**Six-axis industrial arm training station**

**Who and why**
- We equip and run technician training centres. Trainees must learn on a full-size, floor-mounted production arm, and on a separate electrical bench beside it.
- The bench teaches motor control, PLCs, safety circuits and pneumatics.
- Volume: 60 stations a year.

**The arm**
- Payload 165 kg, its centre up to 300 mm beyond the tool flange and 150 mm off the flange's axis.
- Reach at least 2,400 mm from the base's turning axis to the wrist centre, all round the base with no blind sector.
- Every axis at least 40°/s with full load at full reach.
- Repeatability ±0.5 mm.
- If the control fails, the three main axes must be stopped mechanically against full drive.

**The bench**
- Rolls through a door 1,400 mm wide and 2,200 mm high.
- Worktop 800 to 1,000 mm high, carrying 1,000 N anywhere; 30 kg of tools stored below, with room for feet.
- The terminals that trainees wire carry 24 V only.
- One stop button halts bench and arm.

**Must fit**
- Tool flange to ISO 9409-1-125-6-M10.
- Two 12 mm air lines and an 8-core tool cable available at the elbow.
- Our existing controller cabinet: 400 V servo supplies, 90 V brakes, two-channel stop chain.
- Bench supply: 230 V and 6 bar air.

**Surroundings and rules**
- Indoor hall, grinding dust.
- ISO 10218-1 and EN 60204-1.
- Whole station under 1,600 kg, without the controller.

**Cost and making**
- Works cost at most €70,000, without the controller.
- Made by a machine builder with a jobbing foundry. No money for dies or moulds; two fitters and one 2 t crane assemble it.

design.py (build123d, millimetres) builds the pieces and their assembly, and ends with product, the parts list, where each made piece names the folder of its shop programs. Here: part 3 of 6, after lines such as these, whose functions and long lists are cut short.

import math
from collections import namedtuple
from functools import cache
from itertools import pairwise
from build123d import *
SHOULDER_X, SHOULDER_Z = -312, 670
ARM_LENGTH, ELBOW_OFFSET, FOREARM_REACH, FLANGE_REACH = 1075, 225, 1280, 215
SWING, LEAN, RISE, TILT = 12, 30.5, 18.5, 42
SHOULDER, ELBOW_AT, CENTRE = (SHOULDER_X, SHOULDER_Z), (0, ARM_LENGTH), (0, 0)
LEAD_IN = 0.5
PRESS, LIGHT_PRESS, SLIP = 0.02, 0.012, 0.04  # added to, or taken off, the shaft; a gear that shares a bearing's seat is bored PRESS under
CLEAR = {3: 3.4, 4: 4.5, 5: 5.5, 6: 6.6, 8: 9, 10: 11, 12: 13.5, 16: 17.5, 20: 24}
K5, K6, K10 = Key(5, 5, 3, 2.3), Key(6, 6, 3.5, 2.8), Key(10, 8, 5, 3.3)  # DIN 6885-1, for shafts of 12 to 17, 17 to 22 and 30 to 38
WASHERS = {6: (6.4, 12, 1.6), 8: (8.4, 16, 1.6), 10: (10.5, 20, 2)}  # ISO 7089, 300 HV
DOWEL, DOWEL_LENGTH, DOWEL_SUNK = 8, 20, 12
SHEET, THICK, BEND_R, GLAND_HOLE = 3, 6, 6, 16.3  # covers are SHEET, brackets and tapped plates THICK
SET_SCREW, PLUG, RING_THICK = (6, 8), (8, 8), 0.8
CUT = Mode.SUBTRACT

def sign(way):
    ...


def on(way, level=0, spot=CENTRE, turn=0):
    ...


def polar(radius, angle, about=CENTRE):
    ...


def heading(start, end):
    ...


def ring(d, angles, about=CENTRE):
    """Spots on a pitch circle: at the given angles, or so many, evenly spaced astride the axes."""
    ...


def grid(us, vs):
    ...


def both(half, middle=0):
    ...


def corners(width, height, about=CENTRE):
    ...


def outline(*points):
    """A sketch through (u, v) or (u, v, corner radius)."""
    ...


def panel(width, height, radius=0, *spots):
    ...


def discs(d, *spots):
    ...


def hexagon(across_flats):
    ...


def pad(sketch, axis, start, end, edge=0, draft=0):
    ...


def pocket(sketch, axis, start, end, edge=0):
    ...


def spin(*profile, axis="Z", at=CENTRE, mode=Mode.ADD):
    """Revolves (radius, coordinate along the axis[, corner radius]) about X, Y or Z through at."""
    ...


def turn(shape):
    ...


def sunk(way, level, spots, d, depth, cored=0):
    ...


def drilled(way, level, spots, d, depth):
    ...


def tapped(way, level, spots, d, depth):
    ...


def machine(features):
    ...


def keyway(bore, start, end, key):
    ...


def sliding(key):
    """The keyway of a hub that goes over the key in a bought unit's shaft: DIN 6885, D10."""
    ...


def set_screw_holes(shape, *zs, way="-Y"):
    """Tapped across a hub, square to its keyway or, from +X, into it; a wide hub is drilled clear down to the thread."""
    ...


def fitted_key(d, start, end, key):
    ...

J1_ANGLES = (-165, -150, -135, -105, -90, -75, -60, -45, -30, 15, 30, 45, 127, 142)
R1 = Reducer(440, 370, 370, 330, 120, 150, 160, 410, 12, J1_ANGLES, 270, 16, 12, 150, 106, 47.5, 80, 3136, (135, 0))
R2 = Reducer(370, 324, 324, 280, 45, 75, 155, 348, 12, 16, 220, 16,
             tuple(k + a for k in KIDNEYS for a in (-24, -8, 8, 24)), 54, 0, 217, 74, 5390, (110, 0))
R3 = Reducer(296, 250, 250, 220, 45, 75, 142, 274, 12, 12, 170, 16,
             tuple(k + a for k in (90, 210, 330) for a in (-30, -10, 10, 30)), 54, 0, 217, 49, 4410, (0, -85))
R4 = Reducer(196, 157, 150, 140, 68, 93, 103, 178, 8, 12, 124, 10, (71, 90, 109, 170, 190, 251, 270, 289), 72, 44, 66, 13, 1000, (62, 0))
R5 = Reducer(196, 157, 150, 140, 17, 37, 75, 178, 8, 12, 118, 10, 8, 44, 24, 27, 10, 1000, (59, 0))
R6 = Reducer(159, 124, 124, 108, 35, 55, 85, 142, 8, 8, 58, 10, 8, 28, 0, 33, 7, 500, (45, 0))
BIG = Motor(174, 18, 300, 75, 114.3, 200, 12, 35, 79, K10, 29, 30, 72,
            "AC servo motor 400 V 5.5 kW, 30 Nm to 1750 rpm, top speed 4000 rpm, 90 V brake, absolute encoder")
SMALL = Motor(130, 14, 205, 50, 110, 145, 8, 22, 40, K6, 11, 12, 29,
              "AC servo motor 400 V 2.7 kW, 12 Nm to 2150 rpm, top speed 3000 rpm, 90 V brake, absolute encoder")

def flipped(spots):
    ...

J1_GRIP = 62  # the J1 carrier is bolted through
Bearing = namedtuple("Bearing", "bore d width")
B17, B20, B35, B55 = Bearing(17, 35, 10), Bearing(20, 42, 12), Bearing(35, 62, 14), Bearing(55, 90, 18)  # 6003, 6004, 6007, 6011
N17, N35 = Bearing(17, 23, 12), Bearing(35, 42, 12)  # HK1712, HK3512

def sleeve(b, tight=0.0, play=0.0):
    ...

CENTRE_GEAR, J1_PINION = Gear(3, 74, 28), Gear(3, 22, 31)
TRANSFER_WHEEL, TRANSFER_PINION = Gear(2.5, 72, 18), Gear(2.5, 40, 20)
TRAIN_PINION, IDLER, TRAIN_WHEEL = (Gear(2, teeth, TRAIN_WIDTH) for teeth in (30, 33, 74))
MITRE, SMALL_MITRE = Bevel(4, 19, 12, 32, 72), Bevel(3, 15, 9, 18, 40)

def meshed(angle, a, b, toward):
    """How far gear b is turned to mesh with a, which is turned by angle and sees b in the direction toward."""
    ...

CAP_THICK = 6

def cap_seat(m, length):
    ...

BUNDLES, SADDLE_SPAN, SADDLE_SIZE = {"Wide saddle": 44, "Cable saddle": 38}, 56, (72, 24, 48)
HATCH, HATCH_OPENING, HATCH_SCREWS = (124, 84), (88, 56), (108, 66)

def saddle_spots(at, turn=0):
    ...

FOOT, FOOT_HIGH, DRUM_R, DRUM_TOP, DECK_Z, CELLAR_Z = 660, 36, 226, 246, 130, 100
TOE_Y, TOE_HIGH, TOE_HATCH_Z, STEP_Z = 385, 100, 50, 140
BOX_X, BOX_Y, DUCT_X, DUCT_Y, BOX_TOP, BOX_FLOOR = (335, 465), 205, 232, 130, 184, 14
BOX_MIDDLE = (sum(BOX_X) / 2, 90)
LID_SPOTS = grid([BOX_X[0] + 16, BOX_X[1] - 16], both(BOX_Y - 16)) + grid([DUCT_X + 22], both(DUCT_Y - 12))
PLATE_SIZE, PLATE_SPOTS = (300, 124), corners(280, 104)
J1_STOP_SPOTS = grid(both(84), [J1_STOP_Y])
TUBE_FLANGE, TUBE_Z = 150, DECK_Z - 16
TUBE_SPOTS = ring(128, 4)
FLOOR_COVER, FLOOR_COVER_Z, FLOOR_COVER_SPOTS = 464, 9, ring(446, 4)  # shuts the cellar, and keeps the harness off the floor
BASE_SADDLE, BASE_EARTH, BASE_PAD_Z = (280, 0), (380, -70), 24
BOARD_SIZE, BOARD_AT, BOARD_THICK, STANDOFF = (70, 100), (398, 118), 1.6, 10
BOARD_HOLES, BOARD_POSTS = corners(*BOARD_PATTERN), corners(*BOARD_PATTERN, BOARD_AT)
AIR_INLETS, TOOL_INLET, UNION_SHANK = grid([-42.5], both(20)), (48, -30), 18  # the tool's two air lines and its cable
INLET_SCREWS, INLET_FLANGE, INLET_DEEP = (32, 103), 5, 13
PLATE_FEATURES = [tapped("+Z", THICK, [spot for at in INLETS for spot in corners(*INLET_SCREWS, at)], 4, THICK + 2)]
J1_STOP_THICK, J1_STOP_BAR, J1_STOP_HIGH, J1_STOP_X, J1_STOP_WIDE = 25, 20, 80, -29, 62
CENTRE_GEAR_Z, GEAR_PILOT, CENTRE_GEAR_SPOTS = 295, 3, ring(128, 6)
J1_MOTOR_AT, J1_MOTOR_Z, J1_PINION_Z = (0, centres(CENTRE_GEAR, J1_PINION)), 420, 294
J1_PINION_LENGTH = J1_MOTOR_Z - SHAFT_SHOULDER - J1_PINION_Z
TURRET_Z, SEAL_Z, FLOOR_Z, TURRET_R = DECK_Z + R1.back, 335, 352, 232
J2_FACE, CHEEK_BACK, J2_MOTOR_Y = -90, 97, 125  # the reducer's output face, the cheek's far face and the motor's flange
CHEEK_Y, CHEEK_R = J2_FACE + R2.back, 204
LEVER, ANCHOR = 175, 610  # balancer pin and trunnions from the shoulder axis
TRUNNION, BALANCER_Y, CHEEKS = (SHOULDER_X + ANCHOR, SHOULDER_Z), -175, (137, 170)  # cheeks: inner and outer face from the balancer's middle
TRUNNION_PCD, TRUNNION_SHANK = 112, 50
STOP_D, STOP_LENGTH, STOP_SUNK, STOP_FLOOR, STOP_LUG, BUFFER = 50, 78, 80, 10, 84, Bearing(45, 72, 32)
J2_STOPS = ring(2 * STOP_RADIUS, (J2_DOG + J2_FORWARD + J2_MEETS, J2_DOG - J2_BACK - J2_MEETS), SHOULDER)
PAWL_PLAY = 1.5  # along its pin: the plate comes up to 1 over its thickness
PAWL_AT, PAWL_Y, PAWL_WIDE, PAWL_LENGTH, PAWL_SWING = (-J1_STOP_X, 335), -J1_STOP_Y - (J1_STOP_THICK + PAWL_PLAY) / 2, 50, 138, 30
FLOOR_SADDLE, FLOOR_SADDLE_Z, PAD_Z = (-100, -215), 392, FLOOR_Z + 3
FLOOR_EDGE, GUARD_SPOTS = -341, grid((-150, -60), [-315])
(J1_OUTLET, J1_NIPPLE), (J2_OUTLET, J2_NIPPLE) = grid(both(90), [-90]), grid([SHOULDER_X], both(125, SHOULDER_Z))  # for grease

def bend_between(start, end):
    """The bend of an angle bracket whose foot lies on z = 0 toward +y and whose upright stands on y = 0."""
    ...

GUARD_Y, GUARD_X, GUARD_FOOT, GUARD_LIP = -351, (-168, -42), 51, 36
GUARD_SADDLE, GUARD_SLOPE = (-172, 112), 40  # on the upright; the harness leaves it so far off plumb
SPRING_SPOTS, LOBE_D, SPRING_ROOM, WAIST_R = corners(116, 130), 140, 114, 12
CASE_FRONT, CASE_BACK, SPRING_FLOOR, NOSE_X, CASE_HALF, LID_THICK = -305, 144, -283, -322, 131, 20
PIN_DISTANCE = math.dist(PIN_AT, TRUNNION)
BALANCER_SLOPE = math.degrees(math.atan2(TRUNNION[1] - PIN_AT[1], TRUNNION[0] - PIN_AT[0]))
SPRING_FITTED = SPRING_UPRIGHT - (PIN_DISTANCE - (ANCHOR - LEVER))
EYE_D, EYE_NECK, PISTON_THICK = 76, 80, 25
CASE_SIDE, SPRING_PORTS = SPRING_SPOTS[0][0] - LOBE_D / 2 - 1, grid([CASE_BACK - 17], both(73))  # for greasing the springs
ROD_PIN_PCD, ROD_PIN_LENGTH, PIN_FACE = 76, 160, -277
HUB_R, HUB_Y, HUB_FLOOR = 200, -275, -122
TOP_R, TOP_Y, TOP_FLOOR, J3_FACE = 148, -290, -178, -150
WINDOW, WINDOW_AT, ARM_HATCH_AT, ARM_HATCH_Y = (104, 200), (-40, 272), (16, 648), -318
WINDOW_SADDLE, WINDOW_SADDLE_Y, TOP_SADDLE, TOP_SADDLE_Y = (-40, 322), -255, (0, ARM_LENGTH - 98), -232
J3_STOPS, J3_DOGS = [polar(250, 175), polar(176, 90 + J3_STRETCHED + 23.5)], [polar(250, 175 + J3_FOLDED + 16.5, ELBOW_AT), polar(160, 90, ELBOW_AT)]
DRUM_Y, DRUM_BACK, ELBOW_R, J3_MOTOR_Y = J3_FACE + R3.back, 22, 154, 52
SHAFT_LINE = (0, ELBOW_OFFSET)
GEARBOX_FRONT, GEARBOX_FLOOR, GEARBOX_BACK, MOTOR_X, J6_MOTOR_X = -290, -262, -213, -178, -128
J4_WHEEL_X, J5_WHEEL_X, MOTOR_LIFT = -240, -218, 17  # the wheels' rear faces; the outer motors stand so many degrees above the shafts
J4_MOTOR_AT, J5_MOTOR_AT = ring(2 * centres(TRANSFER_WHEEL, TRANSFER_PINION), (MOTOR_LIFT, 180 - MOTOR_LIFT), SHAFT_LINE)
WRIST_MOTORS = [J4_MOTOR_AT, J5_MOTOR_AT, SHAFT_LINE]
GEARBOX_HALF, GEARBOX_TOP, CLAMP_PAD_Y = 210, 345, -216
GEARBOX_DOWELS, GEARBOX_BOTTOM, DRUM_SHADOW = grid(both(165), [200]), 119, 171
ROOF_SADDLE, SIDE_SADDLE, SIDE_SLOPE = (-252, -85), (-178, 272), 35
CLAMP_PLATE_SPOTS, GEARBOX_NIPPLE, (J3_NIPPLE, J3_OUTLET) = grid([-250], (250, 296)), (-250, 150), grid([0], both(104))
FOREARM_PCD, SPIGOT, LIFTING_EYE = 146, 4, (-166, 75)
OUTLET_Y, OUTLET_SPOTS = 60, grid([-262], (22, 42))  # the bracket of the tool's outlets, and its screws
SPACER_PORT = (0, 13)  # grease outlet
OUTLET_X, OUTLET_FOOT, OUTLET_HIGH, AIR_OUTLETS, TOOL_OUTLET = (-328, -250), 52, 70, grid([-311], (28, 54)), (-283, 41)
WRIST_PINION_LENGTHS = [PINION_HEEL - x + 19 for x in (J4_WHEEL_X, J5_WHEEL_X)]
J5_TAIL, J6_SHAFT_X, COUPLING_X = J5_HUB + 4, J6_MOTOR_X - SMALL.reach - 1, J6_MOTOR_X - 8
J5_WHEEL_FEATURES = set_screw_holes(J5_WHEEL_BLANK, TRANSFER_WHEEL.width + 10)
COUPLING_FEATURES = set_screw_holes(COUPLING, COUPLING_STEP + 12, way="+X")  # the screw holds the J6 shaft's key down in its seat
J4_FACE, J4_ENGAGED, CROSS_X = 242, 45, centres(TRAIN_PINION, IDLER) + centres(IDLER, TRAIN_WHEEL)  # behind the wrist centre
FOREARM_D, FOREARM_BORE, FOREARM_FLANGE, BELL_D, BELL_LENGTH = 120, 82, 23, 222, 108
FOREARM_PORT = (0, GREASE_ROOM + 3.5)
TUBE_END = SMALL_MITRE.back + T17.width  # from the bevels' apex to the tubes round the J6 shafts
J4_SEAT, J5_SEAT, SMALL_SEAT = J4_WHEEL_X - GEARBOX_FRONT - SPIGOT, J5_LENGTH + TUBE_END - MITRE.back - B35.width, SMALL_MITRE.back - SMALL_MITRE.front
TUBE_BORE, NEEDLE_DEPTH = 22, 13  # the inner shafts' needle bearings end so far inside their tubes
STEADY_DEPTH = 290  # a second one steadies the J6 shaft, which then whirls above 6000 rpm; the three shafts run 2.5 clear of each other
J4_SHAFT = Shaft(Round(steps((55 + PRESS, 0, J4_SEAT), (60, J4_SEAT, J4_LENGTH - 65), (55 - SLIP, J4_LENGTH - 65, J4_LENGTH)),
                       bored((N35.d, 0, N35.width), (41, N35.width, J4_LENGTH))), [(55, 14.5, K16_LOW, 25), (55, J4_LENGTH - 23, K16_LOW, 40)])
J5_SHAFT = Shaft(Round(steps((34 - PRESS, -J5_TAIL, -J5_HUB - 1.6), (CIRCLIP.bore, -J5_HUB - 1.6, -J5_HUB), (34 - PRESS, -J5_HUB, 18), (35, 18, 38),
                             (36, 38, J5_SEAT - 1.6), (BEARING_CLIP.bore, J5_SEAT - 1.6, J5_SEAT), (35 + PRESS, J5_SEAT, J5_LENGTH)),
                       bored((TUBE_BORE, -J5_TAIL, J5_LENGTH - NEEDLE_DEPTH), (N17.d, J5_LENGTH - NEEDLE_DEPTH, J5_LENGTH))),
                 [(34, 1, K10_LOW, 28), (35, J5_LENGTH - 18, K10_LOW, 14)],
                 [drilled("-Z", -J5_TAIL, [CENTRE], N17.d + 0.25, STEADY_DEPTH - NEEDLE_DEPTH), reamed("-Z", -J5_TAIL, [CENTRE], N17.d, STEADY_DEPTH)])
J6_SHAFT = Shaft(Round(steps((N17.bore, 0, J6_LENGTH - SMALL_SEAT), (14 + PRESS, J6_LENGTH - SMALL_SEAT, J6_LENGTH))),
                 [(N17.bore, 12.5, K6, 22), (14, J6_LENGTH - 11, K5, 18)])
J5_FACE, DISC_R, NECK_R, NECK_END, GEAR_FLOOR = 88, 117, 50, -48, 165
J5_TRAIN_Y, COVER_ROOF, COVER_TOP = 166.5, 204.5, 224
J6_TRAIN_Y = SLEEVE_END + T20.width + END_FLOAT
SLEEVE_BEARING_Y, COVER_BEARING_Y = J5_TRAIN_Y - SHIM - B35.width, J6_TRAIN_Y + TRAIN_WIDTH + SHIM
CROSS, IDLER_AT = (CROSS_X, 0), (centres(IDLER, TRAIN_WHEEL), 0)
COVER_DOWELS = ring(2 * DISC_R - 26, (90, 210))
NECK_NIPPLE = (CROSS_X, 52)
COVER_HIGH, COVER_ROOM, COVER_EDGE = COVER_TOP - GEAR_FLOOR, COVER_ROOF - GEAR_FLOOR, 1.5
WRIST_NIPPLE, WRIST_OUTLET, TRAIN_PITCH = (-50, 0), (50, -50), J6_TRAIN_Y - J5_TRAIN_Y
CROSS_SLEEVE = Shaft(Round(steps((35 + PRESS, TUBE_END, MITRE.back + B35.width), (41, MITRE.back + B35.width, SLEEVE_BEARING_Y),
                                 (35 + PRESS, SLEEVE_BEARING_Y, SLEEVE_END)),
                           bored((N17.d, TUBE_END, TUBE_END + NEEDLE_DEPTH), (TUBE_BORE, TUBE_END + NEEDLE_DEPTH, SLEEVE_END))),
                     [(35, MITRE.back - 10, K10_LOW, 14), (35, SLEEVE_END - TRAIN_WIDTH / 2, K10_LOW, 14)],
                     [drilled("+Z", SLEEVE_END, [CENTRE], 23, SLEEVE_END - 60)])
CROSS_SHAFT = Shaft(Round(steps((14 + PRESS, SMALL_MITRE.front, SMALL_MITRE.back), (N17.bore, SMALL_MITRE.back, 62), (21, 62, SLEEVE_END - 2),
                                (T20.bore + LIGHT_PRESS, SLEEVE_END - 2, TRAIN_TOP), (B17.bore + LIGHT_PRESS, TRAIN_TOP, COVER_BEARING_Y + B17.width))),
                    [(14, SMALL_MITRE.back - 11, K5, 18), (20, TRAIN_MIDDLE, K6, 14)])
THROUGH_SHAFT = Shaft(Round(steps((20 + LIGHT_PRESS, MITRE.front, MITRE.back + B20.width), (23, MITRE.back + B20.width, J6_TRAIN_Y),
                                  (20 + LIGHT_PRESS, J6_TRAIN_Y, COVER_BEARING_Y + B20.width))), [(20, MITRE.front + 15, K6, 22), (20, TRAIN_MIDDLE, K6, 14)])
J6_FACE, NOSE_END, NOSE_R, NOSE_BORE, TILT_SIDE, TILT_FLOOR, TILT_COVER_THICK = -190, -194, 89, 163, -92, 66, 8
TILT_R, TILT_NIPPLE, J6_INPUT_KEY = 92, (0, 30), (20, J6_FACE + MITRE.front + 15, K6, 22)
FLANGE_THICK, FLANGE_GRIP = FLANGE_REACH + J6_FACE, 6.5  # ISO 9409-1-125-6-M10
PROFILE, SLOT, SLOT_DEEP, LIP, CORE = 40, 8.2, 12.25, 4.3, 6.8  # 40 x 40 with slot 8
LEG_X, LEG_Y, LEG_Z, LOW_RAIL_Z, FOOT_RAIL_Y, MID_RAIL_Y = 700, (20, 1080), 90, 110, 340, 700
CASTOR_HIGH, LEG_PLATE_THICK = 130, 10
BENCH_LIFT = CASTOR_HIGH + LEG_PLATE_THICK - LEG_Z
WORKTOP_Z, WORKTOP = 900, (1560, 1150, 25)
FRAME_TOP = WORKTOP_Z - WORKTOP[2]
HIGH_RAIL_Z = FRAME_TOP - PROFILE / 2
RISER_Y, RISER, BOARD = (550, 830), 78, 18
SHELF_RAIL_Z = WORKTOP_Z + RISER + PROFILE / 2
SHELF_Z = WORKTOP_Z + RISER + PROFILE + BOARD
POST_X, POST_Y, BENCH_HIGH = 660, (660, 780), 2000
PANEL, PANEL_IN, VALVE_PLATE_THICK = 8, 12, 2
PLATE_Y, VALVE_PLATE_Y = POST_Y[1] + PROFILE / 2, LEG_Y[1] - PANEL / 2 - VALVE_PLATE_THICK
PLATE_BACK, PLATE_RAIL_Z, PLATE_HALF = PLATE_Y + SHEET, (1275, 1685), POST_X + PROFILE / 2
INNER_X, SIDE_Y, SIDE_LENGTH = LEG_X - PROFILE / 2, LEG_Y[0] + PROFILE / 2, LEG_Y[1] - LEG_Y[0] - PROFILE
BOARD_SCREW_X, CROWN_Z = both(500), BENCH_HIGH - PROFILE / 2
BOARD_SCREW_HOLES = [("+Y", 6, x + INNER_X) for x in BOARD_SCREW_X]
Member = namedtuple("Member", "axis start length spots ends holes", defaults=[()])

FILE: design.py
MEMBERS = {
    "Leg": Member("Z", LEG_Z, FRAME_TOP - LEG_Z, grid(both(LEG_X), LEG_Y), "-",
                  [(way, 7, z - LEG_Z) for way in ("+X", "+Y") for z in (LOW_RAIL_Z, HIGH_RAIL_Z)]),
    "Long rail": Member("X", -INNER_X, 2 * INNER_X, [(LEG_Y[1], LOW_RAIL_Z), *grid(LEG_Y, [HIGH_RAIL_Z]), (RISER_Y[0], SHELF_RAIL_Z)], "-+",
                        BOARD_SCREW_HOLES),
    "Foot rail": Member("X", -INNER_X, 2 * INNER_X, grid((FOOT_RAIL_Y, MID_RAIL_Y), [LOW_RAIL_Z]), ""),
    "Side rail": Member("Y", SIDE_Y, SIDE_LENGTH, grid(both(LEG_X), (LOW_RAIL_Z, HIGH_RAIL_Z)), "-+"),
    "Riser": Member("Z", WORKTOP_Z, RISER, grid(both(LEG_X), RISER_Y), ""),
    "Shelf rail": Member("Y", RISER_Y[0] - PROFILE / 2, RISER_Y[1] - RISER_Y[0] + PROFILE, grid(both(LEG_X), [SHELF_RAIL_Z]), "",
                         [(way, d, y - RISER_Y[0] + PROFILE / 2, *depth)
                          for way, d, ys, *depth in (("+X", 7, (RISER_Y[0], *POST_Y)), ("+Y", 7, RISER_Y), ("-Y", 11, RISER_Y, 5)) for y in ys]),
    "Post rail": Member("X", -INNER_X, 2 * INNER_X, grid(POST_Y, [SHELF_RAIL_Z]), "-+", [("+Y", 8.5, x + INNER_X) for x in both(POST_X)]),
    "Post": Member("Z", SHELF_Z, BENCH_HIGH - SHELF_Z, grid(both(POST_X), POST_Y), "-", [(way, 7, CROWN_Z - SHELF_Z) for way in ("+X", "+Y")]),
    "Crown rail": Member("X", PROFILE / 2 - POST_X, 2 * POST_X - PROFILE, grid(POST_Y, [CROWN_Z]), "-+"),
    "Crown tie": Member("Y", POST_Y[0] + PROFILE / 2, POST_Y[1] - POST_Y[0] - PROFILE, grid(both(POST_X), [CROWN_Z]), "-+"),
    "Plate rail": Member("X", -PLATE_HALF, 2 * PLATE_HALF, grid([PLATE_BACK + PROFILE / 2], PLATE_RAIL_Z), "",  # stiffens the mounting plate
                         [("+X", d, x + PLATE_HALF, *depth) for d, *depth in ((7,), (11, 5)) for x in both(POST_X)]),
}
# Corner brackets: the corner, and the two ways in which their walls run from it
GUSSETS = [row for s in (-1, 1) for row in (
    ((s * INNER_X, LEG_Y[0], FRAME_TOP - PROFILE), (-s, 0, 0), (0, 0, -1)),
    ((s * INNER_X, FOOT_RAIL_Y - PROFILE / 2, LOW_RAIL_Z), (-s, 0, 0), (0, -1, 0)),
    ((s * INNER_X, LEG_Y[1], LOW_RAIL_Z + PROFILE / 2), (-s, 0, 0), (0, 0, 1)),
    ((s * LEG_X, SIDE_Y, LOW_RAIL_Z + PROFILE / 2), (0, 1, 0), (0, 0, 1)),
    ((s * INNER_X, RISER_Y[0], WORKTOP_Z + RISER), (-s, 0, 0), (0, 0, -1)))]
GUSSETS += [((s * INNER_X, y + PROFILE / 2, LOW_RAIL_Z), (-s, 0, 0), (0, 1, 0)) for y in (FOOT_RAIL_Y, MID_RAIL_Y) for s in (-1, 1)]
GUSSET, GUSSET_WALL, GUSSET_HOLE = 40, 4, 25


def profile_section():
    """Outline and voids of the slotted profile."""
    h = PROFILE / 2
    half = [(h - 1, h), (SLOT / 2, h), (SLOT / 2, h - LIP), (10, h - LIP), (10, 13), (5.25, h - SLOT_DEEP)]
    side = half + [(-u, v) for u, v in reversed(half)]
    rim = [p for c, s in ((1, 0), (0, 1), (-1, 0), (0, -1)) for p in ((c * u - s * v, s * u + c * v) for u, v in side)]
    return rim, [ring(CORE, 16), *(ring(7, 4, at) for at in corners(30, 30))]


def member_features(m):
    ends = [tapped(end + "Z", m.length * (end == "+"), [CENTRE], 8, 20) for end in m.ends]
    return ends + [drilled(way, sign(way) * PROFILE / 2, [(0, z)], d, *depth or [PROFILE + 1]) for way, d, z, *depth in m.holes]


@cache
def make_member(name):
    rim, voids = profile_section()
    with BuildPart() as member:
        with BuildSketch():
            add(outline(*rim))
            add([outline(*void) for void in voids], mode=CUT)
        extrude(amount=MEMBERS[name].length)
        machine(member_features(MEMBERS[name]))
    return member.part


@cache
def make_gusset():
    with BuildPart() as gusset:
        pad(outline((0, 0), (GUSSET, 0), (GUSSET, 5), (5, GUSSET), (0, GUSSET)), "Z", -18, 18)
        pocket(panel(GUSSET, GUSSET, 0, (GUSSET / 2 + GUSSET_WALL,) * 2), "Z", -15, 15)
        for axis in "XY":
            pocket(discs(CLEAR[6], (GUSSET_HOLE, 0)), axis, 0, GUSSET_WALL)
    return gusset.part


@cache
def make_slot_nut():
    with BuildPart() as nut:
        pad(panel(13, 13), "Z", -LIP - 5, -LIP)
        pocket(discs(6), "Z", -LIP - 5, -LIP)
    return nut.part


WHEEL_R, WHEEL_AT, PEDAL_AT, PEDAL_SWING = 50, (45, 50 - CASTOR_HIGH), (75, -28), 20
CASTOR_TOP, CASTOR_SPOTS = 6, corners(60, 80)
LEG_PLATE, LEG_PLATE_NUT, LEG_SCREW_SUNK = (100, 150), (0, 80), 5  # y runs along the side rail
LEG_PLATE_FEATURES = [
    drilled("+Z", LEG_PLATE_THICK, [CENTRE], CLEAR[8], LEG_PLATE_THICK + 1),
    sunk("+Z", LEG_PLATE_THICK, [CENTRE], 16, LEG_SCREW_SUNK),
    drilled("+Z", LEG_PLATE_THICK, [LEG_PLATE_NUT], CLEAR[6], LEG_PLATE_THICK + 1),
    tapped("+Z", LEG_PLATE_THICK, CASTOR_SPOTS, 8, LEG_PLATE_THICK + 2),
]


@cache
def make_leg_plate():
    with BuildPart() as plate:  # carries a castor under leg and side rail
        pad(panel(*LEG_PLATE, 6, (0, 22)), "Z", 0, LEG_PLATE_THICK)
        machine(LEG_PLATE_FEATURES)
    return plate.part


@cache
def make_castor():
    with BuildPart() as top:
        pad(panel(85, 100, 6), "Z", -CASTOR_TOP, 0)
        spin((0, -4), (10, -4), (10, -18.05), (16, -18.05), (16, -22), (0, -22))
        pocket(discs(CLEAR[8], *CASTOR_SPOTS), "Z", -CASTOR_TOP, 0)
    return top.part


@cache
def make_castor_fork():
    with BuildPart() as fork:
        pad(outline((-24, -12), (30, -12), (40, -20), (84, -20, 3), (84, -34), (55, -92, 5), (38, -92, 5)), "Y", -21, 21)
        pad(discs(76), "Z", -18, -CASTOR_TOP)
        pocket(panel(150, 122, 0, (35, -79)), "Y", -17, 17)
        pocket(discs(20.1), "Z", -18, -CASTOR_TOP)
        pad(discs(12, WHEEL_AT) + discs(6, PEDAL_AT), "Y", -24, 24)
    return fork.part


@cache
def make_castor_wheel():
    with BuildPart() as wheel:
        pad(discs(2 * WHEEL_R, WHEEL_AT), "Y", -15, 15, 5)
        pad(discs(30, WHEEL_AT), "Y", -16.9, 16.9)
        pocket(discs(12.1, WHEEL_AT), "Y", -17, 17)
    return wheel.part


@cache
def make_castor_pedal():
    (x, z), shoe, reach = PEDAL_AT, 3, 10
    span_, toward = math.dist(PEDAL_AT, WHEEL_AT), math.degrees(math.atan2(WHEEL_AT[1] - z, WHEEL_AT[0] - x))
    touch = math.degrees(math.acos((span_ ** 2 + reach ** 2 - (WHEEL_R + shoe) ** 2) / (2 * span_ * reach)))
    with BuildPart() as pedal:  # trodden down, it sets its shoe on the tyre
        with BuildSketch(mode=Mode.PRIVATE) as side:
            add(discs(12, PEDAL_AT) + outline((70, -27), (80, -27), (120, -20), (120, -16), (80, -20), (70, -20)))
            with Locations(polar(reach / 2, toward + touch + PEDAL_SWING, PEDAL_AT)):
                SlotCenterToCenter(reach, 2 * shoe, toward + touch + PEDAL_SWING)
        pad(side.sketch, "Y", -16.9, 16.9)
        pocket(discs(6.1, PEDAL_AT), "Y", -17, 17)
    return pedal.part


# The devices: bought name, finish, grams, width, height, depth, and where their middles lie on the plate
Device = namedtuple("Device", "bought finish grams w h d spots")
ROWS, DUCT_ROWS, BAY_X, BAY_WIDE = (1795, 1532, 1326, 1150), (1932, 1640, 1424, 1228, 1072), -270, 620
ON_RAIL = {
    "Main switch": Device("lockable main switch 2-pole C16 230 V with 30 mA residual-current trip, shrouds and earth terminal", "#e8e6cf plastic", 260,
                          36, 84, 70, [(-540, ROWS[0])]),
    "Breaker": Device("circuit breaker 2-pole C10 230 V with shrouds", "#e8e6cf plastic", 220, 36, 84, 70, grid((-503, -466), ROWS[:1])),
    "Earth terminal": Device("earth terminal block 12-way 2.5 mm2", "#7d9a22 plastic", 110, 72, 44, 44, [(-405, ROWS[0]), (-83, ROWS[3])]),
    "Fuse holder": Device("fuse holder 4-pole with 4 A fuses", "black plastic", 230, 72, 60, 64, [(-515, ROWS[1])]),
    "Safety relay": Device("two-channel safety relay 24 V with monitored reset, six contacts", "#e6dc9a plastic", 300, 54, 84, 100, [(-450, ROWS[1])]),
    "Power supply": Device("power supply 230 V to 24 V 10 A", "#eeeadb plastic", 1100, 150, 92, 105, [(-330, ROWS[1])]),
    "Contactor": Device("contactor 3-pole 12 A with mirror contact, 24 V coil with diode", "#e6e4da plastic", 420, 48, 88, 88, grid((-210, -150), ROWS[1:2])),
    "Interface module": Device("servo signal terminal module", "#2c6b45 plastic", 200, 130, 80, 48, [(-55, ROWS[1])]),
    "PLC": Device("PLC 24 V, 36 inputs, 24 outputs", "#454d63 plastic", 700, 230, 100, 81, [(-438, ROWS[2])]),
    "Relay": Device("plug-in relay 24 V with socket and diode", "#b89a22 plastic", 80, 27, 74, 66, grid(range(-255, 0, 30), ROWS[2:3])),
    "Terminal strip": Device("terminal strip 60-way 2.5 mm2 with bridges", "#b9bd8f plastic", 380, 360, 44, 44, [(-300, ROWS[3])]),
}
ON_PLATE = {
    "Row duct": Device("slotted wiring duct 50 x 60 with cover", "#c9cdd8 plastic", 400, BAY_WIDE, 50, 60, grid([BAY_X], DUCT_ROWS)),
    "Side duct": Device("slotted wiring duct 54 x 60 with cover", "#c9cdd8 plastic", 600, 54, 910, 60, grid(both(338, BAY_X), [1502])),
    "Servo drive": Device("servo drive 230 V 400 W", "#2a2a2c plastic", 1400, 100, 190, 135, [(-140, 1790)]),
    "Inverter": Device("frequency inverter 230 V 370 W", "#15181d plastic", 1200, 84, 190, 135, [(-12, 1800)]),
    "Button box": Device("button box, ten 22 mm places", "#eef0ec plastic", 900, 108, 340, 80, [(222, 1665)]),
    "Induction motor": Device("three-phase motor 230 V 180 W with dial", "#dedede paint", 4200, 190, 190, 120, [(405, 1805)]),
    "Meter": Device("panel meter 24 V in case", "black plastic", 400, 104, 104, 130, [(580, 1900)]),
    "Lead hook": Device("hook for test leads", "black plastic", 20, 32, 50, 8, grid([575], (1820, 1728))),
    "Touch screen": Device("touch panel 10 inch 24 V in case", "#eeeeee plastic", 1500, 300, 185, 70, [(458, 1185)]),
}
ON_VALVE_PLATE = {
    "Air regulator": Device("air regulator G1/8 with gauge", "#222222 plastic", 250, 48, 70, 50, [(-440, 545), (-430, 385)]),
    "Solenoid valve": Device("5/3 solenoid valve 24 V, vented in the middle, external pilot, both coils on one terminal box, with silencers", "#b9b4a8 paint", 320, 150, 56, 36, [(205, 505), (205, 275)]),
    "Air valve": Device("3/2 hand valve with detent and silencer", "#c6c6bc paint", 140, 44, 70, 34, [(-370, 530), (-165, 465), (-60, 415)]),
    "Flow control": Device("one-way flow control valve", "#c6c6bc paint", 140, 44, 70, 34, [(345, 435)]),
    "Air cylinder": Device("compact air cylinder 20 x 25", "#c6c6bc paint", 160, 44, 70, 34, [(465, 530), (465, 310)]),
    "Air manifold": Device("air manifold 6-way", "aluminium", 180, 200, 26, 26, [(205, 372)]),
}
STROKE, ROD_HEIGHT = 25, 20  # of the air cylinders, whose rods point up
TURNERS = {"Valve knob": "Air valve", "Flow knob": "Flow control", "Induction rotor": "Induction motor"}  # what turns in a device's front
BUTTON_SPOTS, STOP_BUTTON = grid(both(24), range(132, -133, -66)), 3
BRACKET_SPOTS, BRACKET_WIDE, BRACKET_FOOT, BRACKET_AXIS = [(492, 1582), (505, 1385)], 100, 70, 72
BRACKET_HOLES, TRAINER_PCD = grid(both(30), [45]), 90
RAIL_LENGTHS, DUCT_PITCH, DUCT_SLOT = (360, 616, 616, 616), 30, 16
RAIL_SPOTS = [(BAY_X - BAY_WIDE / 2 + 2 + length / 2, z) for length, z in zip(RAIL_LENGTHS, ROWS)]
PLATE_FIXINGS = grid(both(POST_X), (1100, 1500, 1900)) + grid(both(220), [CROWN_Z])
PLATE_RAIL_ENDS, PLATE_RAIL_MIDDLES = grid(both(POST_X), PLATE_RAIL_Z), grid([110], PLATE_RAIL_Z)
DEVICES = ON_RAIL | ON_PLATE | ON_VALVE_PLATE
CORD, GLAND_SPOTS, EARTH_SPOT, WORKTOP_WAY = 7.1, [(-540, 1886), (-15, 1186), (-555, 1116)], (15, 1190), (-15, 1030)  # mains, valves and robot stop
AIR_WAY, GROMMET_HOLE = (-535, 385), 16  # the air supply comes through the back panel


def fixings(device, at=CENTRE):
    """A device's two M4 holes, along its longer side."""
    return ring(0.6 * max(device.w, device.h), (0, 180) if device.w >= device.h else (90, 270), at)


def all_fixings(devices):
    return [spot for device in devices.values() for at in device.spots for spot in fixings(device, at)]


BRACKET_FIXINGS = [(x - v, z + u) for x, z in BRACKET_SPOTS for u, v in BRACKET_HOLES]
RAIL_FIXINGS = [spot for length, at in zip(RAIL_LENGTHS, RAIL_SPOTS) for spot in ring(length - 20, (0, 180), at)]


def row_of(width, pitch):
    count = max(int(width // pitch), 1)
    return [(k - (count - 1) / 2) * pitch for k in range(count)]


@cache
def make_rail_device(name):
    v = ON_RAIL[name]
    shoulder = 0.7 * v.d
    with BuildPart() as device:
        pad(panel(v.w, v.h), "Z", 2, shoulder)
        pad(panel(v.w, v.h * 0.5), "Z", shoulder, v.d)
        pad(panel(v.w * 0.7, v.h * 0.12, 0, (0, -0.08 * v.h)), "Z", v.d, v.d + (8 if name in ("Main switch", "Breaker") else 1.5))
        pocket(panel(7, 7, 0, *grid(row_of(v.w, 12), both(0.38 * v.h))), "Z", shoulder - 4, shoulder)
        catch = [(17.8, 0), (17.8, 2), (17, 5), (17, 6.5), (17.5, 6.5), (17.5, 20), (16.5, 20), (16.5, 7.5)]  # sprung hooks behind the rail's rims
        pocket(outline(*catch, *[(-u, z) for u, z in reversed(catch)]), "X", *both(v.w))
        pocket(panel(v.w, 1, 0, *grid([0], both(19.5))), "Z", 0, 20)
    return device.part


@cache
def make_device_rail(length):
    half = [(13.5, 0), (13.5, 6.5), (17.5, 6.5), (17.5, 7.5), (12.5, 7.5), (12.5, 1)]  # EN 60715 TH 35-7.5
    with BuildPart() as rail:
        pad(outline(*half, *[(-u, v) for u, v in reversed(half)]), "X", *both(length / 2))
        pocket(discs(CLEAR[4], *ring(length - 20, (0, 180))), "Z", 0, 1)
    return rail.part

@cache
def make_plate_device(name):
    v = DEVICES[name]
    with BuildPart() as device:
        if name.endswith("duct"):
            lying = v.w > v.h
            pad(panel(v.w, v.h), "Z", 0, v.d)
            pocket(panel(v.w - 4 * (not lying), v.h - 4 * lying), "Z", 2, v.d - 2)
            slots = grid(row_of(v.w, DUCT_PITCH), [0]) if lying else grid([0], row_of(v.h, DUCT_PITCH))
            pocket(panel(*((DUCT_SLOT, v.h) if lying else (v.w, DUCT_SLOT)), 0, *slots), "Z", 12, v.d - 10)
            if not lying:
                pocket(panel(v.w, 40, 0, *[(0, z - v.spots[0][1]) for z in DUCT_ROWS]), "Z", 12, v.d - 10)
            pad(panel(10, 10, 0, *fixings(v)), "Z", 0, 10)
        elif name == "Induction motor":
            spin((0, 0), (70, 0), (70, 10), (60, 10), (60, v.d - 22), (v.w / 2, v.d - 22), (v.w / 2, v.d, 4), (v.w / 2 - 16, v.d), (v.w / 2 - 20, v.d - 10),
                 (0, v.d - 10))
            pad(panel(50, 48, 5, (-20, 48)), "Z", v.d - 10, v.d + 12)
            pad(panel(44, 52, 5, (30, 50)), "Z", v.d - 10, v.d + 16)
            pad(discs(30), "Z", v.d - 10, v.d)
            pad(panel(100, 22, 4, (0, -46)), "Z", v.d - 10, v.d + 4)
        else:
            pad(panel(v.w, v.h, 4), "Z", 0, v.d)
        if name in ("Servo drive", "Inverter"):
            pocket(panel(v.w * 0.55, 34, 0, (0, 0.3 * v.h)), "Z", v.d - 2, v.d)
            pad(panel(14, 10, 0, *grid(row_of(v.w - 20, 20), (20, 4))), "Z", v.d, v.d + 2)
            pad(panel(18, 56, 0, *grid(both(v.w / 4), [-52])), "Z", v.d, v.d + 9)
            pocket(panel(8, v.h, 0, *grid(both(v.w / 2 - 8), [0])), "Z", 6, 40)
            if name == "Servo drive":  # its braking resistor
                pad(panel(56, 78, 3, (14, v.h / 2 + 35)), "Z", 70, v.d - 10)
        elif name == "Lead hook":
            pad(outline((-v.h / 2, 0), (-v.h / 2, 40, 8), (8, 40), (8, 34), (6 - v.h / 2, 34, 3), (6 - v.h / 2, 0)), "X", -10, 10)
        elif name == "Air cylinder":
            pocket(discs(20, (0, ROD_HEIGHT)), "Y", -STROKE, 10)
            pocket(discs(10.05, (0, ROD_HEIGHT)), "Y", 0, v.h)
        elif name in TURNERS.values():
            spin((0, v.d - 20.05), (8.05, v.d - 20.05), (8.05, v.d - 7.95), (5.05, v.d - 7.95), (5.05, v.d), (0, v.d), mode=CUT)
        elif name == "Button box":
            pocket(discs(22, *BUTTON_SPOTS), "Z", v.d - 30, v.d)
        elif name in SCREENS:
            width, height, *place = SCREENS[name]
            pocket(panel(width + 3, height + 3, *place), "Z", v.d - 3, v.d - 1)
            pocket(panel(width - 4, height - 4, *place), "Z", v.d - 1, v.d)
        elif name == "Air regulator":
            pad(discs(40), "Z", v.d, v.d + 18)
            pad(discs(30, (0, v.d / 2)), "Y", v.h / 2, v.h / 2 + 26)
        elif name == "Solenoid valve":
            pad(panel(30, 40, 3, *grid(both(58), [0])), "Z", v.d, v.d + 22)
        pocket(discs(4, *fixings(v)), "Z", 0, 8)
    return device.part


@cache
def make_turner(name):
    top = DEVICES[TURNERS[name]].d
    with BuildPart() as turner:
        spin((0, top - 20), (8, top - 20), (8, top - 8), (5, top - 8), (5, top + 2), (14, top + 2), (14, top + 8, 1.5), (0, top + 8))
        pad(outline((-4, -13, 1), (4, -13, 1), (2, 19, 1), (-2, 19, 1)), "Z", top + 4, top + 16)
    return turner.part


@cache
def make_cylinder_rod():
    end = DEVICES["Air cylinder"].h / 2
    with BuildPart() as rod:
        spin((0, -STROKE), (9.97, -STROKE), (9.97, 10 - STROKE), (5, 10 - STROKE), (5, end + 4), (8, end + 4), (8, end + 12, 2), (0, end + 12),
             axis="Y", at=(0, ROD_HEIGHT))
    return rod.part


SCREENS = {"Touch screen": (236, 156, 0, (12, 0)), "Meter": (76, 46, 0, (0, 14))}


def make_screen(name):
    with BuildPart() as screen:
        pad(panel(*SCREENS[name]), "Z", ON_PLATE[name].d - 3, ON_PLATE[name].d - 1)
    return screen.part


@cache
def make_button(cap, high):
    with BuildPart() as button:
        spin((0, -30), (11, -30), (11, 0), (15, 0), (15, 6), (cap / 2, 8), (cap / 2, high, 3), (0, high))
    return button.part


@cache
def make_gland():
    with BuildPart() as gland:
        spin((CORD / 2, -8), (8, -8), (8, 0), (7.6, 0), (7.6, 5.5), (10.6, 5.5), (10.6, 20), (7.6, 25), (CORD / 2, 25))
        pad(hexagon(19), "Z", 0, 3.5)
        pocket(discs(CORD), "Z", 0, 3.5)
    return gland.part


@cache
def make_grommet():
    with BuildPart() as grommet:
        spin((6.5, -PANEL), (GROMMET_HOLE / 2 + 0.2, -PANEL), (GROMMET_HOLE / 2 + 0.2, 0), (11, 0), (10, 2), (6.5, 2))
    return grommet.part


@cache
def make_nut(d, across_flats, high):
    with BuildPart() as nut:
        pad(hexagon(across_flats), "Z", 0, high)
        pocket(discs(d), "Z", 0, high)
    return nut.part


def make_trainer_motor(length, round_body):
    with BuildPart() as motor:
        pad(panel(82, 82, 8), "Z", -length * (0.35 if round_body else 0.75), 0)
        pad(discs(92 if round_body else 66), "Z", -length, -length * 0.3, 6)
        pocket(discs(TRAINER_SHAFT + SLIP), "Z", -40, 0)
        pocket(discs(30.1), "Z", -30.05, -9.95)
        pocket(discs(5, *ring(TRAINER_PCD, 4)), "Z", -12, 0)
    return motor.part


def make_trainer_shaft():
    with BuildPart() as shaft:
        pad(discs(TRAINER_SHAFT - PRESS), "Z", -39, 35)
        pad(discs(30), "Z", -30, -10)
        fitted_key(TRAINER_SHAFT, 16, 30, K5)
    return shaft.part


TRAINER_SHAFT = 14
LOAD_DISC = sleeve(Bearing(TRAINER_SHAFT, 128, 22))
LOAD_DISC_FEATURES = set_screw_holes(LOAD_DISC, 11)
BRACKET_FEATURES = [tapped("-Z", 0, BRACKET_HOLES, 4, THICK + 2)]


@cache
def make_load_disc():
    with BuildPart() as disc:
        turn(LOAD_DISC)
        keyway(TRAINER_SHAFT, 0, LOAD_DISC.outside[-1][1], sliding(K5))
        machine(LOAD_DISC_FEATURES)
    return disc.part


@cache
def make_motor_bracket():
    root, half = BEND_R + THICK, BRACKET_WIDE / 2
    with BuildPart() as bracket:
        for axis, reach in (("Z", BRACKET_FOOT), ("Y", BRACKET_AXIS + half)):
            pad(outline((-half, root), (half, root), (half, reach, 8), (-half, reach, 8)), axis, 0, THICK)
        bend_between(-half, half)
        pocket(discs(24, (0, BRACKET_AXIS)), "Y", 0, THICK)
        pocket(discs(CLEAR[5], *ring(TRAINER_PCD, 4, (0, BRACKET_AXIS))), "Y", 0, THICK)
        machine(BRACKET_FEATURES)
    return bracket.part


def pierced(rim, holes, thickness):
    """A flat blank with many holes that don't touch each other."""
    with BuildPart() as plate:
        extrude(Face(rim.face().outer_wire(), [face.outer_wire() for sketch in holes for face in sketch.faces()]), thickness, dir=(0, 0, 1))
    return plate.part


def make_mounting_plate():
    small, large = [*all_fixings(ON_PLATE), *BRACKET_FIXINGS, *RAIL_FIXINGS, EARTH_SPOT], PLATE_FIXINGS + PLATE_RAIL_ENDS + PLATE_RAIL_MIDDLES
    slots = [at for at in grid(range(-600, 601, 60), range(1070, 1950, 36))
             if all(abs(at[0] - x) > 34 or abs(at[1] - z) > 16 for x, z in small + large + GLAND_SPOTS)
             and (at[0] > 100 or -580 < at[0] < 40 and all(abs(at[1] - z) > 26 for z in DUCT_ROWS + ROWS))]
    slot = panel(44, 8)
    return pierced(panel(2 * PLATE_HALF - 4, BENCH_HIGH - SHELF_Z - 4, 4, (0, (BENCH_HIGH + SHELF_Z) / 2)),
                   [discs(CLEAR[4], *small), discs(CLEAR[6], *large), discs(GLAND_HOLE, *GLAND_SPOTS), *(Pos(at) * slot for at in slots)], SHEET)


def make_valve_plate():
    return pierced(panel(1140, 560, 6, (65, 470)), [discs(CLEAR[4], *all_fixings(ON_VALVE_PLATE))], VALVE_PLATE_THICK)


def infill(u0, u1, v0, v1, notches=(0, 0, 0, 0)):
    """A panel for that opening: it reaches into the slots, with its corners notched, further where a bracket sits."""
    points = []
    for k, (u, v, su, sv) in enumerate(((u0, v0, 1, 1), (u1, v0, -1, 1), (u1, v1, -1, -1), (u0, v1, 1, -1))):
        n = notches[k] + 1
        corner = [(u - su * PANEL_IN, v + sv * n), (u + su * n, v + sv * n), (u + su * n, v - sv * PANEL_IN)]
        points += corner[::su * sv]
    return outline(*points)


OPENING_Z = LOW_RAIL_Z + PROFILE / 2, FRAME_TOP - PROFILE
OPENING_Y = POST_Y[0] + PROFILE / 2, POST_Y[1] - PROFILE / 2


@cache
def make_side_panel():
    return pierced(infill(SIDE_Y, SIDE_Y + SIDE_LENGTH, *OPENING_Z, (GUSSET - 1, 0, 0, 0)), [], PANEL)


BACK_PANEL_FEATURES = [drilled("-Z", 0, all_fixings(ON_VALVE_PLATE), CLEAR[4], PANEL + 1), drilled("-Z", 0, [AIR_WAY], GROMMET_HOLE, PANEL + 1)]


def make_back_panel():
    return board(infill(*both(INNER_X), *OPENING_Z, (GUSSET - 1, GUSSET - 1, 0, 0)), PANEL, BACK_PANEL_FEATURES)


@cache
def make_upright_panel():
    high = BENCH_HIGH - PROFILE - SHELF_Z + PANEL_IN
    return pierced(panel(OPENING_Y[1] - OPENING_Y[0] + 2 * PANEL_IN, high, 0, (sum(POST_Y) / 2, SHELF_Z + high / 2)), [], PANEL)


def make_roof_panel():
    return pierced(infill(*both(POST_X - PROFILE / 2), *OPENING_Y), [], PANEL)


WORKTOP_FEATURES = [drilled("-Z", 0, grid(BOARD_SCREW_X, LEG_Y[:1]), 4, 21), drilled("-Z", 0, MEMBERS["Riser"].spots, CLEAR[6], WORKTOP[2] + 1),
                    drilled("-Z", 0, [WORKTOP_WAY], GROMMET_HOLE, WORKTOP[2] + 1)]
SHELF_FEATURES = [drilled("-Z", 0, MEMBERS["Post"].spots, CLEAR[8], BOARD + 1), drilled("-Z", 0, MEMBERS["Riser"].spots, 11, BOARD + 1)]
LOW_SHELF_SPOTS = grid(both(600), (FOOT_RAIL_Y, MID_RAIL_Y))
LOW_SHELF_FEATURES = [drilled("-Z", 0, LOW_SHELF_SPOTS, CLEAR[6], BOARD + 1)]


def board(plan, thickness, features):
    with BuildPart() as part:
        pad(plan, "Z", 0, thickness)
        machine(features)
    return part.part


def make_worktop():
    return board(panel(*WORKTOP[:2], 6, (0, LEG_Y[1] + PROFILE / 2 - WORKTOP[1] / 2)), WORKTOP[2], WORKTOP_FEATURES)


def make_raised_shelf():
    return board(panel(2 * LEG_X + PROFILE, MEMBERS["Shelf rail"].length, 6, (0, sum(RISER_Y) / 2)), BOARD, SHELF_FEATURES)


def make_low_shelf():
    edge, notch, rail = INNER_X - 1, INNER_X - GUSSET - 2, LEG_Y[1] - PROFILE / 2
    side = [(edge, FOOT_RAIL_Y - PROFILE / 2, 6), (edge, rail - 2, 6), (notch, rail - 2, 8), (notch, rail + 15, 6)]
    return board(outline(*side, *[(-x, y, r) for x, y, r in reversed(side)]), BOARD, LOW_SHELF_FEATURES)


# ---------------------------------------------------------------- where the links stand
BASE, TURRET = Rot(0, 0, SWING), Location()
ARM = Pos(SHOULDER_X, 0, SHOULDER_Z) * Rot(0, LEAN, 0)
ELBOW = ARM * Pos(0, 0, ARM_LENGTH) * Rot(0, RISE - LEAN, 0)
WRIST = ELBOW * Pos(-FOREARM_REACH, 0, ELBOW_OFFSET)
HAND = WRIST * Rot(0, TILT, 0)
BALANCER = Pos(TRUNNION[0], BALANCER_Y, TRUNNION[1]) * Rot(0, -BALANCER_SLOPE, 0)
ROD_AT = BALANCER * on("+X", EYE_NECK - PIN_DISTANCE)
BENCH = Pos(2200, -3650, BENCH_LIFT)  # beyond the flange's reach
J1_AT, J2_AT, J3_AT = BASE * on("-Z", DECK_Z), on("-Y", J2_FACE, SHOULDER), ELBOW * on("-Y", J3_FACE)
J4_AT, J5_AT, J6_AT = WRIST * on("-X", J4_FACE), WRIST * on("-Y", J5_FACE), HAND * on("-X", J6_FACE)
GUARD_AT, CONNECTOR_PLATE_AT = Pos(0, GUARD_Y, PAD_Z), BASE * on("+X", BOX_X[1], (0, BOX_MIDDLE[1]))
OUTLETS_AT, FOREARM_AT = ELBOW * Pos(0, OUTLET_Y, GEARBOX_TOP + 2), ELBOW * on("-X", GEARBOX_FRONT, SHAFT_LINE)
UNIONS = [*(CONNECTOR_PLATE_AT * Pos(*at, THICK) for at in AIR_INLETS), *(OUTLETS_AT * on("+Y", THICK, at) for at in AIR_OUTLETS)]
TOOL_SOCKETS = [CONNECTOR_PLATE_AT * Pos(*TOOL_INLET, THICK), OUTLETS_AT * on("+Y", THICK, TOOL_OUTLET)]
BIG_MOTORS = [on("-Z", J1_MOTOR_Z, J1_MOTOR_AT, -90), on("-Y", J2_MOTOR_Y, SHOULDER, -90), ELBOW * on("-Y", J3_MOTOR_Y, CENTRE, 90)]
SMALL_MOTORS = [ELBOW * on("-X", x, at, 180) for x, at in zip((MOTOR_X, MOTOR_X, J6_MOTOR_X), WRIST_MOTORS)]
SADDLES = [  # from the base out; the harness runs along their y
    BASE * on("+Z", BASE_PAD_Z, BASE_SADDLE, 90),
    on("+Z", FLOOR_SADDLE_Z, FLOOR_SADDLE, 180),
    GUARD_AT * on("+Y", THICK, GUARD_SADDLE, 180 - GUARD_SLOPE),
    ARM * on("-Y", WINDOW_SADDLE_Y - SHEET, WINDOW_SADDLE),
    ARM * on("-Y", TOP_SADDLE_Y, TOP_SADDLE),
    ELBOW * on("-Y", CLAMP_PAD_Y - THICK, SIDE_SADDLE, SIDE_SLOPE),
    ELBOW * on("+Z", GEARBOX_TOP + 2, ROOF_SADDLE),
]
HATCHES = [BASE * on("-Y", -TOE_Y, (0, TOE_HATCH_Z)), BASE * on("+Y", TOE_Y, (0, TOE_HATCH_Z)), ARM * on("-Y", ARM_HATCH_Y, ARM_HATCH_AT, 90)]
TRUNNIONS = [on(way, BALANCER_Y + sign(way) * CHEEKS[1], TRUNNION) for way in ("-Y", "+Y")]
NIPPLES = [on("+Z", FLOOR_Z - 2, J1_NIPPLE), on("+Y", CHEEK_BACK - 2, J2_NIPPLE), *(at * Pos(0, 0, 10) for at in TRUNNIONS),
           ELBOW * on("+Y", DRUM_BACK - 2, J3_NIPPLE), ELBOW * on("+Z", GEARBOX_TOP - 2, GEARBOX_NIPPLE), WRIST * on("+Y", COVER_TOP, WRIST_NIPPLE),
           ARM * on("-Y", PIN_FACE - 8, (LEVER, 0)), FOREARM_AT * on("+X", BELL_D / 2, FOREARM_PORT),
           WRIST * on("+Z", NECK_R - LEAD_IN, NECK_NIPPLE), HAND * on("+Z", TILT_R, TILT_NIPPLE)]
GREASE_PLUGS = [on("+Z", FLOOR_Z, J1_OUTLET), on("+Y", CHEEK_BACK, J2_OUTLET), ELBOW * on("+Y", DRUM_BACK, J3_OUTLET),
                ELBOW * on("+X", MOTOR_X, SHAFT_LINE) * on("+Y", SMALL.square / 2, SPACER_PORT), WRIST * on("-Y", NECK_END - 3, CROSS),
                J6_AT * Pos(0, 0, FLANGE_THICK - 8), ARM * on("+Y", PIN_FACE + ROD_PIN_LENGTH, (LEVER, 0)), FOREARM_AT * on("+Y", BELL_D / 2, FOREARM_PORT),
                WRIST * on("+Y", GEAR_FLOOR) * Pos(*WRIST_OUTLET, COVER_HIGH), *(BALANCER * on("-Y", CASE_SIDE + 2, at) for at in SPRING_PORTS)]
STOPS = [*(on("-Y", CHEEK_Y, at) for at in J2_STOPS), *(ELBOW * on("-Y", DRUM_Y, at) for at in J3_STOPS)]
PAWL = on("-Y", PAWL_Y + PAWL_PLAY / 2 + J1_STOP_THICK, PAWL_AT)
SPRING_GUIDES = [BALANCER * on(way, x, at) for way, x in (("+X", SPRING_FLOOR), ("-X", SPRING_FLOOR + SPRING_FITTED)) for at in SPRING_SPOTS]
GUSSET_PLACES = [BENCH * Plane(corner, a, Vector(a).cross(Vector(b))).location for corner, a, b in GUSSETS]
GUSSET_SEATS = [at * on(way, 0, (GUSSET_HOLE, 0)) for at in GUSSET_PLACES for way in ("+X", "+Y")]
LEG_PLATES = [BENCH * on("-Z", LEG_Z, at, 180 * (at[1] == LEG_Y[0])) for at in MEMBERS["Leg"].spots]
SLOT_NUTS = [*GUSSET_SEATS, *(BENCH * on(way, level, at) for way, level, spots in (
    ("+Y", PLATE_Y, PLATE_FIXINGS + PLATE_RAIL_ENDS), ("-Y", PLATE_BACK, PLATE_RAIL_MIDDLES), ("+Z", FRAME_TOP, MEMBERS["Riser"].spots),
    ("+Z", OPENING_Z[0], LOW_SHELF_SPOTS)) for at in spots), *(at * Pos(*LEG_PLATE_NUT, 0) for at in LEG_PLATES)]
FACE, GLANDS = BENCH * on("-Y", PLATE_Y), [BENCH * on("+Y", PLATE_BACK, at) for at in GLAND_SPOTS]
GROMMETS = [BENCH * at for at in (on("+Z", WORKTOP_Z, WORKTOP_WAY), on("-Z", FRAME_TOP, WORKTOP_WAY), on("+Y", LEG_Y[1] + PANEL / 2, AIR_WAY))]
BRACKETS = [BENCH * on("-Y", PLATE_Y, at, 90) for at in BRACKET_SPOTS]
TRAINERS, LOAD_DISCS = ([at * on("-Y", y, (0, BRACKET_AXIS)) for at in BRACKETS] for y in (THICK, -7))

# How far each gear is turned, so that its teeth lie in its mate's gaps
J1_TURN = meshed(0, CENTRE_GEAR, J1_PINION, 90)
J4_TURN, J5_TURN = (meshed(0, TRANSFER_WHEEL, TRANSFER_PINION, toward) for toward in (-MOTOR_LIFT, 180 + MOTOR_LIFT))
SLEEVE_TURN, CROSS_TURN = 180 / MITRE.teeth, 180 / SMALL_MITRE.teeth
IDLER_TURNS = [meshed(turn, TRAIN_PINION, IDLER, 180) for turn in (SLEEVE_TURN, CROSS_TURN)]
SIDE_TURN, THROUGH_TURN = (meshed(turn, IDLER, TRAIN_WHEEL, 180) for turn in IDLER_TURNS)
J6_TURN = SLEEVE_TURN - (THROUGH_TURN - TILT - 180)
J4_SHAFT_AT, J5_SHAFT_AT, J6_SHAFT_AT = (ELBOW * on("-X", x, SHAFT_LINE) for x in (J4_WHEEL_X, J5_WHEEL_X, J6_SHAFT_X))
SLEEVE_AT, CROSS_AT, THROUGH_AT = (WRIST * on("+Y", 0, *at) for at in ((CROSS, SLEEVE_TURN), (CROSS, CROSS_TURN), (CENTRE, THROUGH_TURN)))
IDLERS = [WRIST * on("+Y", y, IDLER_AT, turn) for y, turn in zip((J5_TRAIN_Y, J6_TRAIN_Y), IDLER_TURNS)]
KEYS, KEY_SIZES = zip(*[(at * on("+X", d / 2 - key.sunk, (0, z)), (key.width, key.high, length)) for at, rows in (
    (J4_SHAFT_AT, J4_SHAFT.keys), (J5_SHAFT_AT, J5_SHAFT.keys), (J6_SHAFT_AT, J6_SHAFT.keys), (SLEEVE_AT, CROSS_SLEEVE.keys),
    (CROSS_AT, CROSS_SHAFT.keys), (THROUGH_AT, THROUGH_SHAFT.keys), (J6_AT * Rot(0, 0, J6_TURN), [J6_INPUT_KEY])) for d, z, key, length in rows])
PINIONS = [on("+Z", J1_PINION_Z, J1_MOTOR_AT, J1_TURN), ELBOW * on("+X", J4_WHEEL_X - 19, J4_MOTOR_AT, -J4_TURN),
           ELBOW * on("+X", J5_WHEEL_X - 19, J5_MOTOR_AT, -J5_TURN)]
PINION_CAPS = [at * on("-Z", cap_seat(m, length)) for at, m, length in zip(PINIONS, (BIG, SMALL, SMALL), (J1_PINION_LENGTH, *WRIST_PINION_LENGTHS))]
COUPLING_AT, J5_WHEEL_AT = ELBOW * on("-X", COUPLING_X, SHAFT_LINE), J5_SHAFT_AT * on("-Z", TRANSFER_WHEEL.width)
SET_SCREWS = [at * on(tap.way, sign(tap.way) * (d / 2 + SET_SCREW[1]), spot) for at, d, (*_, tap) in (
    (J5_WHEEL_AT, 34 - PRESS, J5_WHEEL_FEATURES), (COUPLING_AT, N17.bore + 2 * (K6.high - K6.sunk), COUPLING_FEATURES),
    *((at, TRAINER_SHAFT - PRESS, LOAD_DISC_FEATURES) for at in LOAD_DISCS)) for spot in tap.spots]
APEX, TILT_APEX = WRIST * on("+X", CROSS_X), HAND * on("-X", 0, CENTRE, J6_TURN)
NEEDLES = [*(at * Pos(0, 0, TUBE_END + NEEDLE_DEPTH - N17.width) for at in (APEX, SLEEVE_AT)), J5_SHAFT_AT * Pos(0, 0, STEADY_DEPTH - J5_TAIL - N17.width)]
SHIMS = {  # bore and outside: where each lies, against the face at that z
    (35, 45): [(APEX, MITRE.back), (SLEEVE_AT, MITRE.back), (SLEEVE_AT, J5_TRAIN_Y)],
    (20, 28): [(THROUGH_AT, MITRE.back), (THROUGH_AT, COVER_BEARING_Y), (TILT_APEX, MITRE.back)],
    (14, 28): [(APEX, SMALL_MITRE.back), (CROSS_AT, SMALL_MITRE.back)],
    (17, 22): [(CROSS_AT, COVER_BEARING_Y)]}
B55_AT = J4_SHAFT_AT * Pos(0, 0, J4_SEAT - B55.width)
B35_AT = [WRIST * on("+X", J4_FACE), SLEEVE_AT * Pos(0, 0, MITRE.back), SLEEVE_AT * Pos(0, 0, SLEEVE_BEARING_Y)]
B20_AT = [*IDLERS, THROUGH_AT * Pos(0, 0, COVER_BEARING_Y), THROUGH_AT * Pos(0, 0, MITRE.back)]
B17_AT = CROSS_AT * Pos(0, 0, COVER_BEARING_Y)

# ---------------------------------------------------------------- screws
# On the arm they are class 12.9 and go in with thread-locker, and the gear rooms' flanges with sealant; neither is listed as a join
Screws = namedtuple("Screws", "standard d length places")


def seats(frames, way, level, spots):
    return [frame * on(way, level, spot) for frame in (frames if isinstance(frames, list) else [frames]) for spot in spots]


def caps(d, length, *where):
    return Screws("ISO4762", d, length, seats(*where))


def case_screws(r, length, at):
    return caps(r.case_screw, length, at, "+Z", -r.front, flipped(ring(r.case_pcd, r.case_angles)))


def output_screws(r, length, at, grip):
    return caps(r.out_screw, length, at, "+Z", grip, ring(r.out_pcd, r.out_angles))


J2_OUT, J3_OUT, J5_OUT = ARM * on("-Y", J2_FACE), ARM * on("-Y", J3_FACE, ELBOW_AT), HAND * on("-Y", J5_FACE)
DOWELS = [ELBOW * on("+X", GEARBOX_BACK - DOWEL_SUNK, GEARBOX_DOWELS[0]), WRIST * on("+Y", GEAR_FLOOR - DOWEL_SUNK, COVER_DOWELS[0])]
DIAMOND_PINS = [
    ELBOW * on("+X", GEARBOX_BACK - DOWEL_SUNK, GEARBOX_DOWELS[1]), WRIST * on("+Y", GEAR_FLOOR - DOWEL_SUNK, COVER_DOWELS[1], -heading(*COVER_DOWELS)),
    *(at * on("-Z", DOWEL_SUNK, r.dowel, -heading(CENTRE, r.dowel)) for at, r in zip((J1_AT, J2_OUT, J3_OUT, J4_AT, J5_OUT, J6_AT), (R1, R2, R3, R4, R5, R6))),
    FOREARM_AT * Pos(FOREARM_PCD / 2, 0, -DOWEL_SUNK)]
W6, W8, W10 = (WASHERS[d][2] for d in (6, 8, 10))
SLOT_ENDS = [(f"{name}-{k + 1}", BENCH * on(end + m.axis, m.start + (m.length + LIP if end == "+" else -LIP), spot))
             for name, m in MEMBERS.items() for k, spot in enumerate(m.spots) for end in m.ends if end + m.axis != "-Z"]
SCREWS = {
    "Tube screw": caps(6, 20, BASE, "+Z", TUBE_Z + 8, TUBE_SPOTS),
    "J1 output screw": caps(16, 90, BASE, "+Z", DECK_Z + J1_GRIP, ring(R1.out_pcd, R1.out_angles)),

    "Centre gear screw": caps(8, 40, TURRET, "+Z", CENTRE_GEAR_Z + CENTRE_GEAR.width, CENTRE_GEAR_SPOTS),
    "Pinion screw": caps(BIG.screw, 35, PINION_CAPS[0], "+Z", CAP_THICK, [CENTRE]),
    "Wrist pinion screw": caps(SMALL.screw, 20, PINION_CAPS[1:], "+Z", CAP_THICK, [CENTRE]),
    "Turret screw": caps(12, 80, TURRET, "+Z", FLOOR_Z - 14, ring(R1.case_pcd, J1_ANGLES)),
    "J1 stop screw": caps(10, 35, BASE, "+Z", STEP_Z + J1_STOP_BAR, J1_STOP_SPOTS),
    "Floor cover screw": caps(5, 12, BASE, "-Z", FLOOR_COVER_Z - SHEET, FLOOR_COVER_SPOTS),
    "Box lid screw": caps(5, 12, BASE, "+Z", BOX_TOP + SHEET, LID_SPOTS),
    "Connector plate screw": caps(5, 14, CONNECTOR_PLATE_AT, "+Z", THICK, PLATE_SPOTS),
    "Inlet screw": caps(4, 10, CONNECTOR_PLATE_AT, "+Z", THICK + INLET_FLANGE, PLATE_FEATURES[0].spots),
    "Base earth screw": caps(5, 10, BASE, "+Z", BASE_PAD_Z + 2 * RING_THICK, [BASE_EARTH]),
    "Battery screw": caps(4, 12, BASE, "-Y", -BOX_Y - 4, corners(84, 104, BOX_MIDDLE)),
    "Board screw": caps(3, 6, BASE, "+Z", BASE_PAD_Z + STANDOFF + BOARD_THICK, BOARD_POSTS),
    "Hatch screw": caps(5, 12, HATCHES, "+Z", SHEET, corners(*HATCH_SCREWS)),
    "Saddle screw": caps(6, 60, [SADDLES[k] for k in (0, 1, 3, 4, 6)], "+Z", SADDLE_SIZE[2], saddle_spots(CENTRE)),
    "Short saddle screw": caps(6, 55, [SADDLES[2], SADDLES[5]], "+Z", SADDLE_SIZE[2], saddle_spots(CENTRE)),
    "Guard screw": caps(8, 16, TURRET, "+Z", PAD_Z + THICK, GUARD_SPOTS),
    "Main motor screw": caps(12, 40, BIG_MOTORS, "-Z", -BIG.flange, ring(BIG.pcd, 4)),
    "J2 case screw": case_screws(R2, 50, J2_AT),
    "J2 output screw": output_screws(R2, 60, J2_OUT, J2_FACE - HUB_FLOOR),
    "Stop screw": caps(12, 25, STOPS, "-Z", -STOP_SUNK - STOP_FLOOR, [CENTRE]),
    "Trunnion screw": caps(8, 25, TRUNNIONS, "+Z", 10, ring(TRUNNION_PCD, 6)),
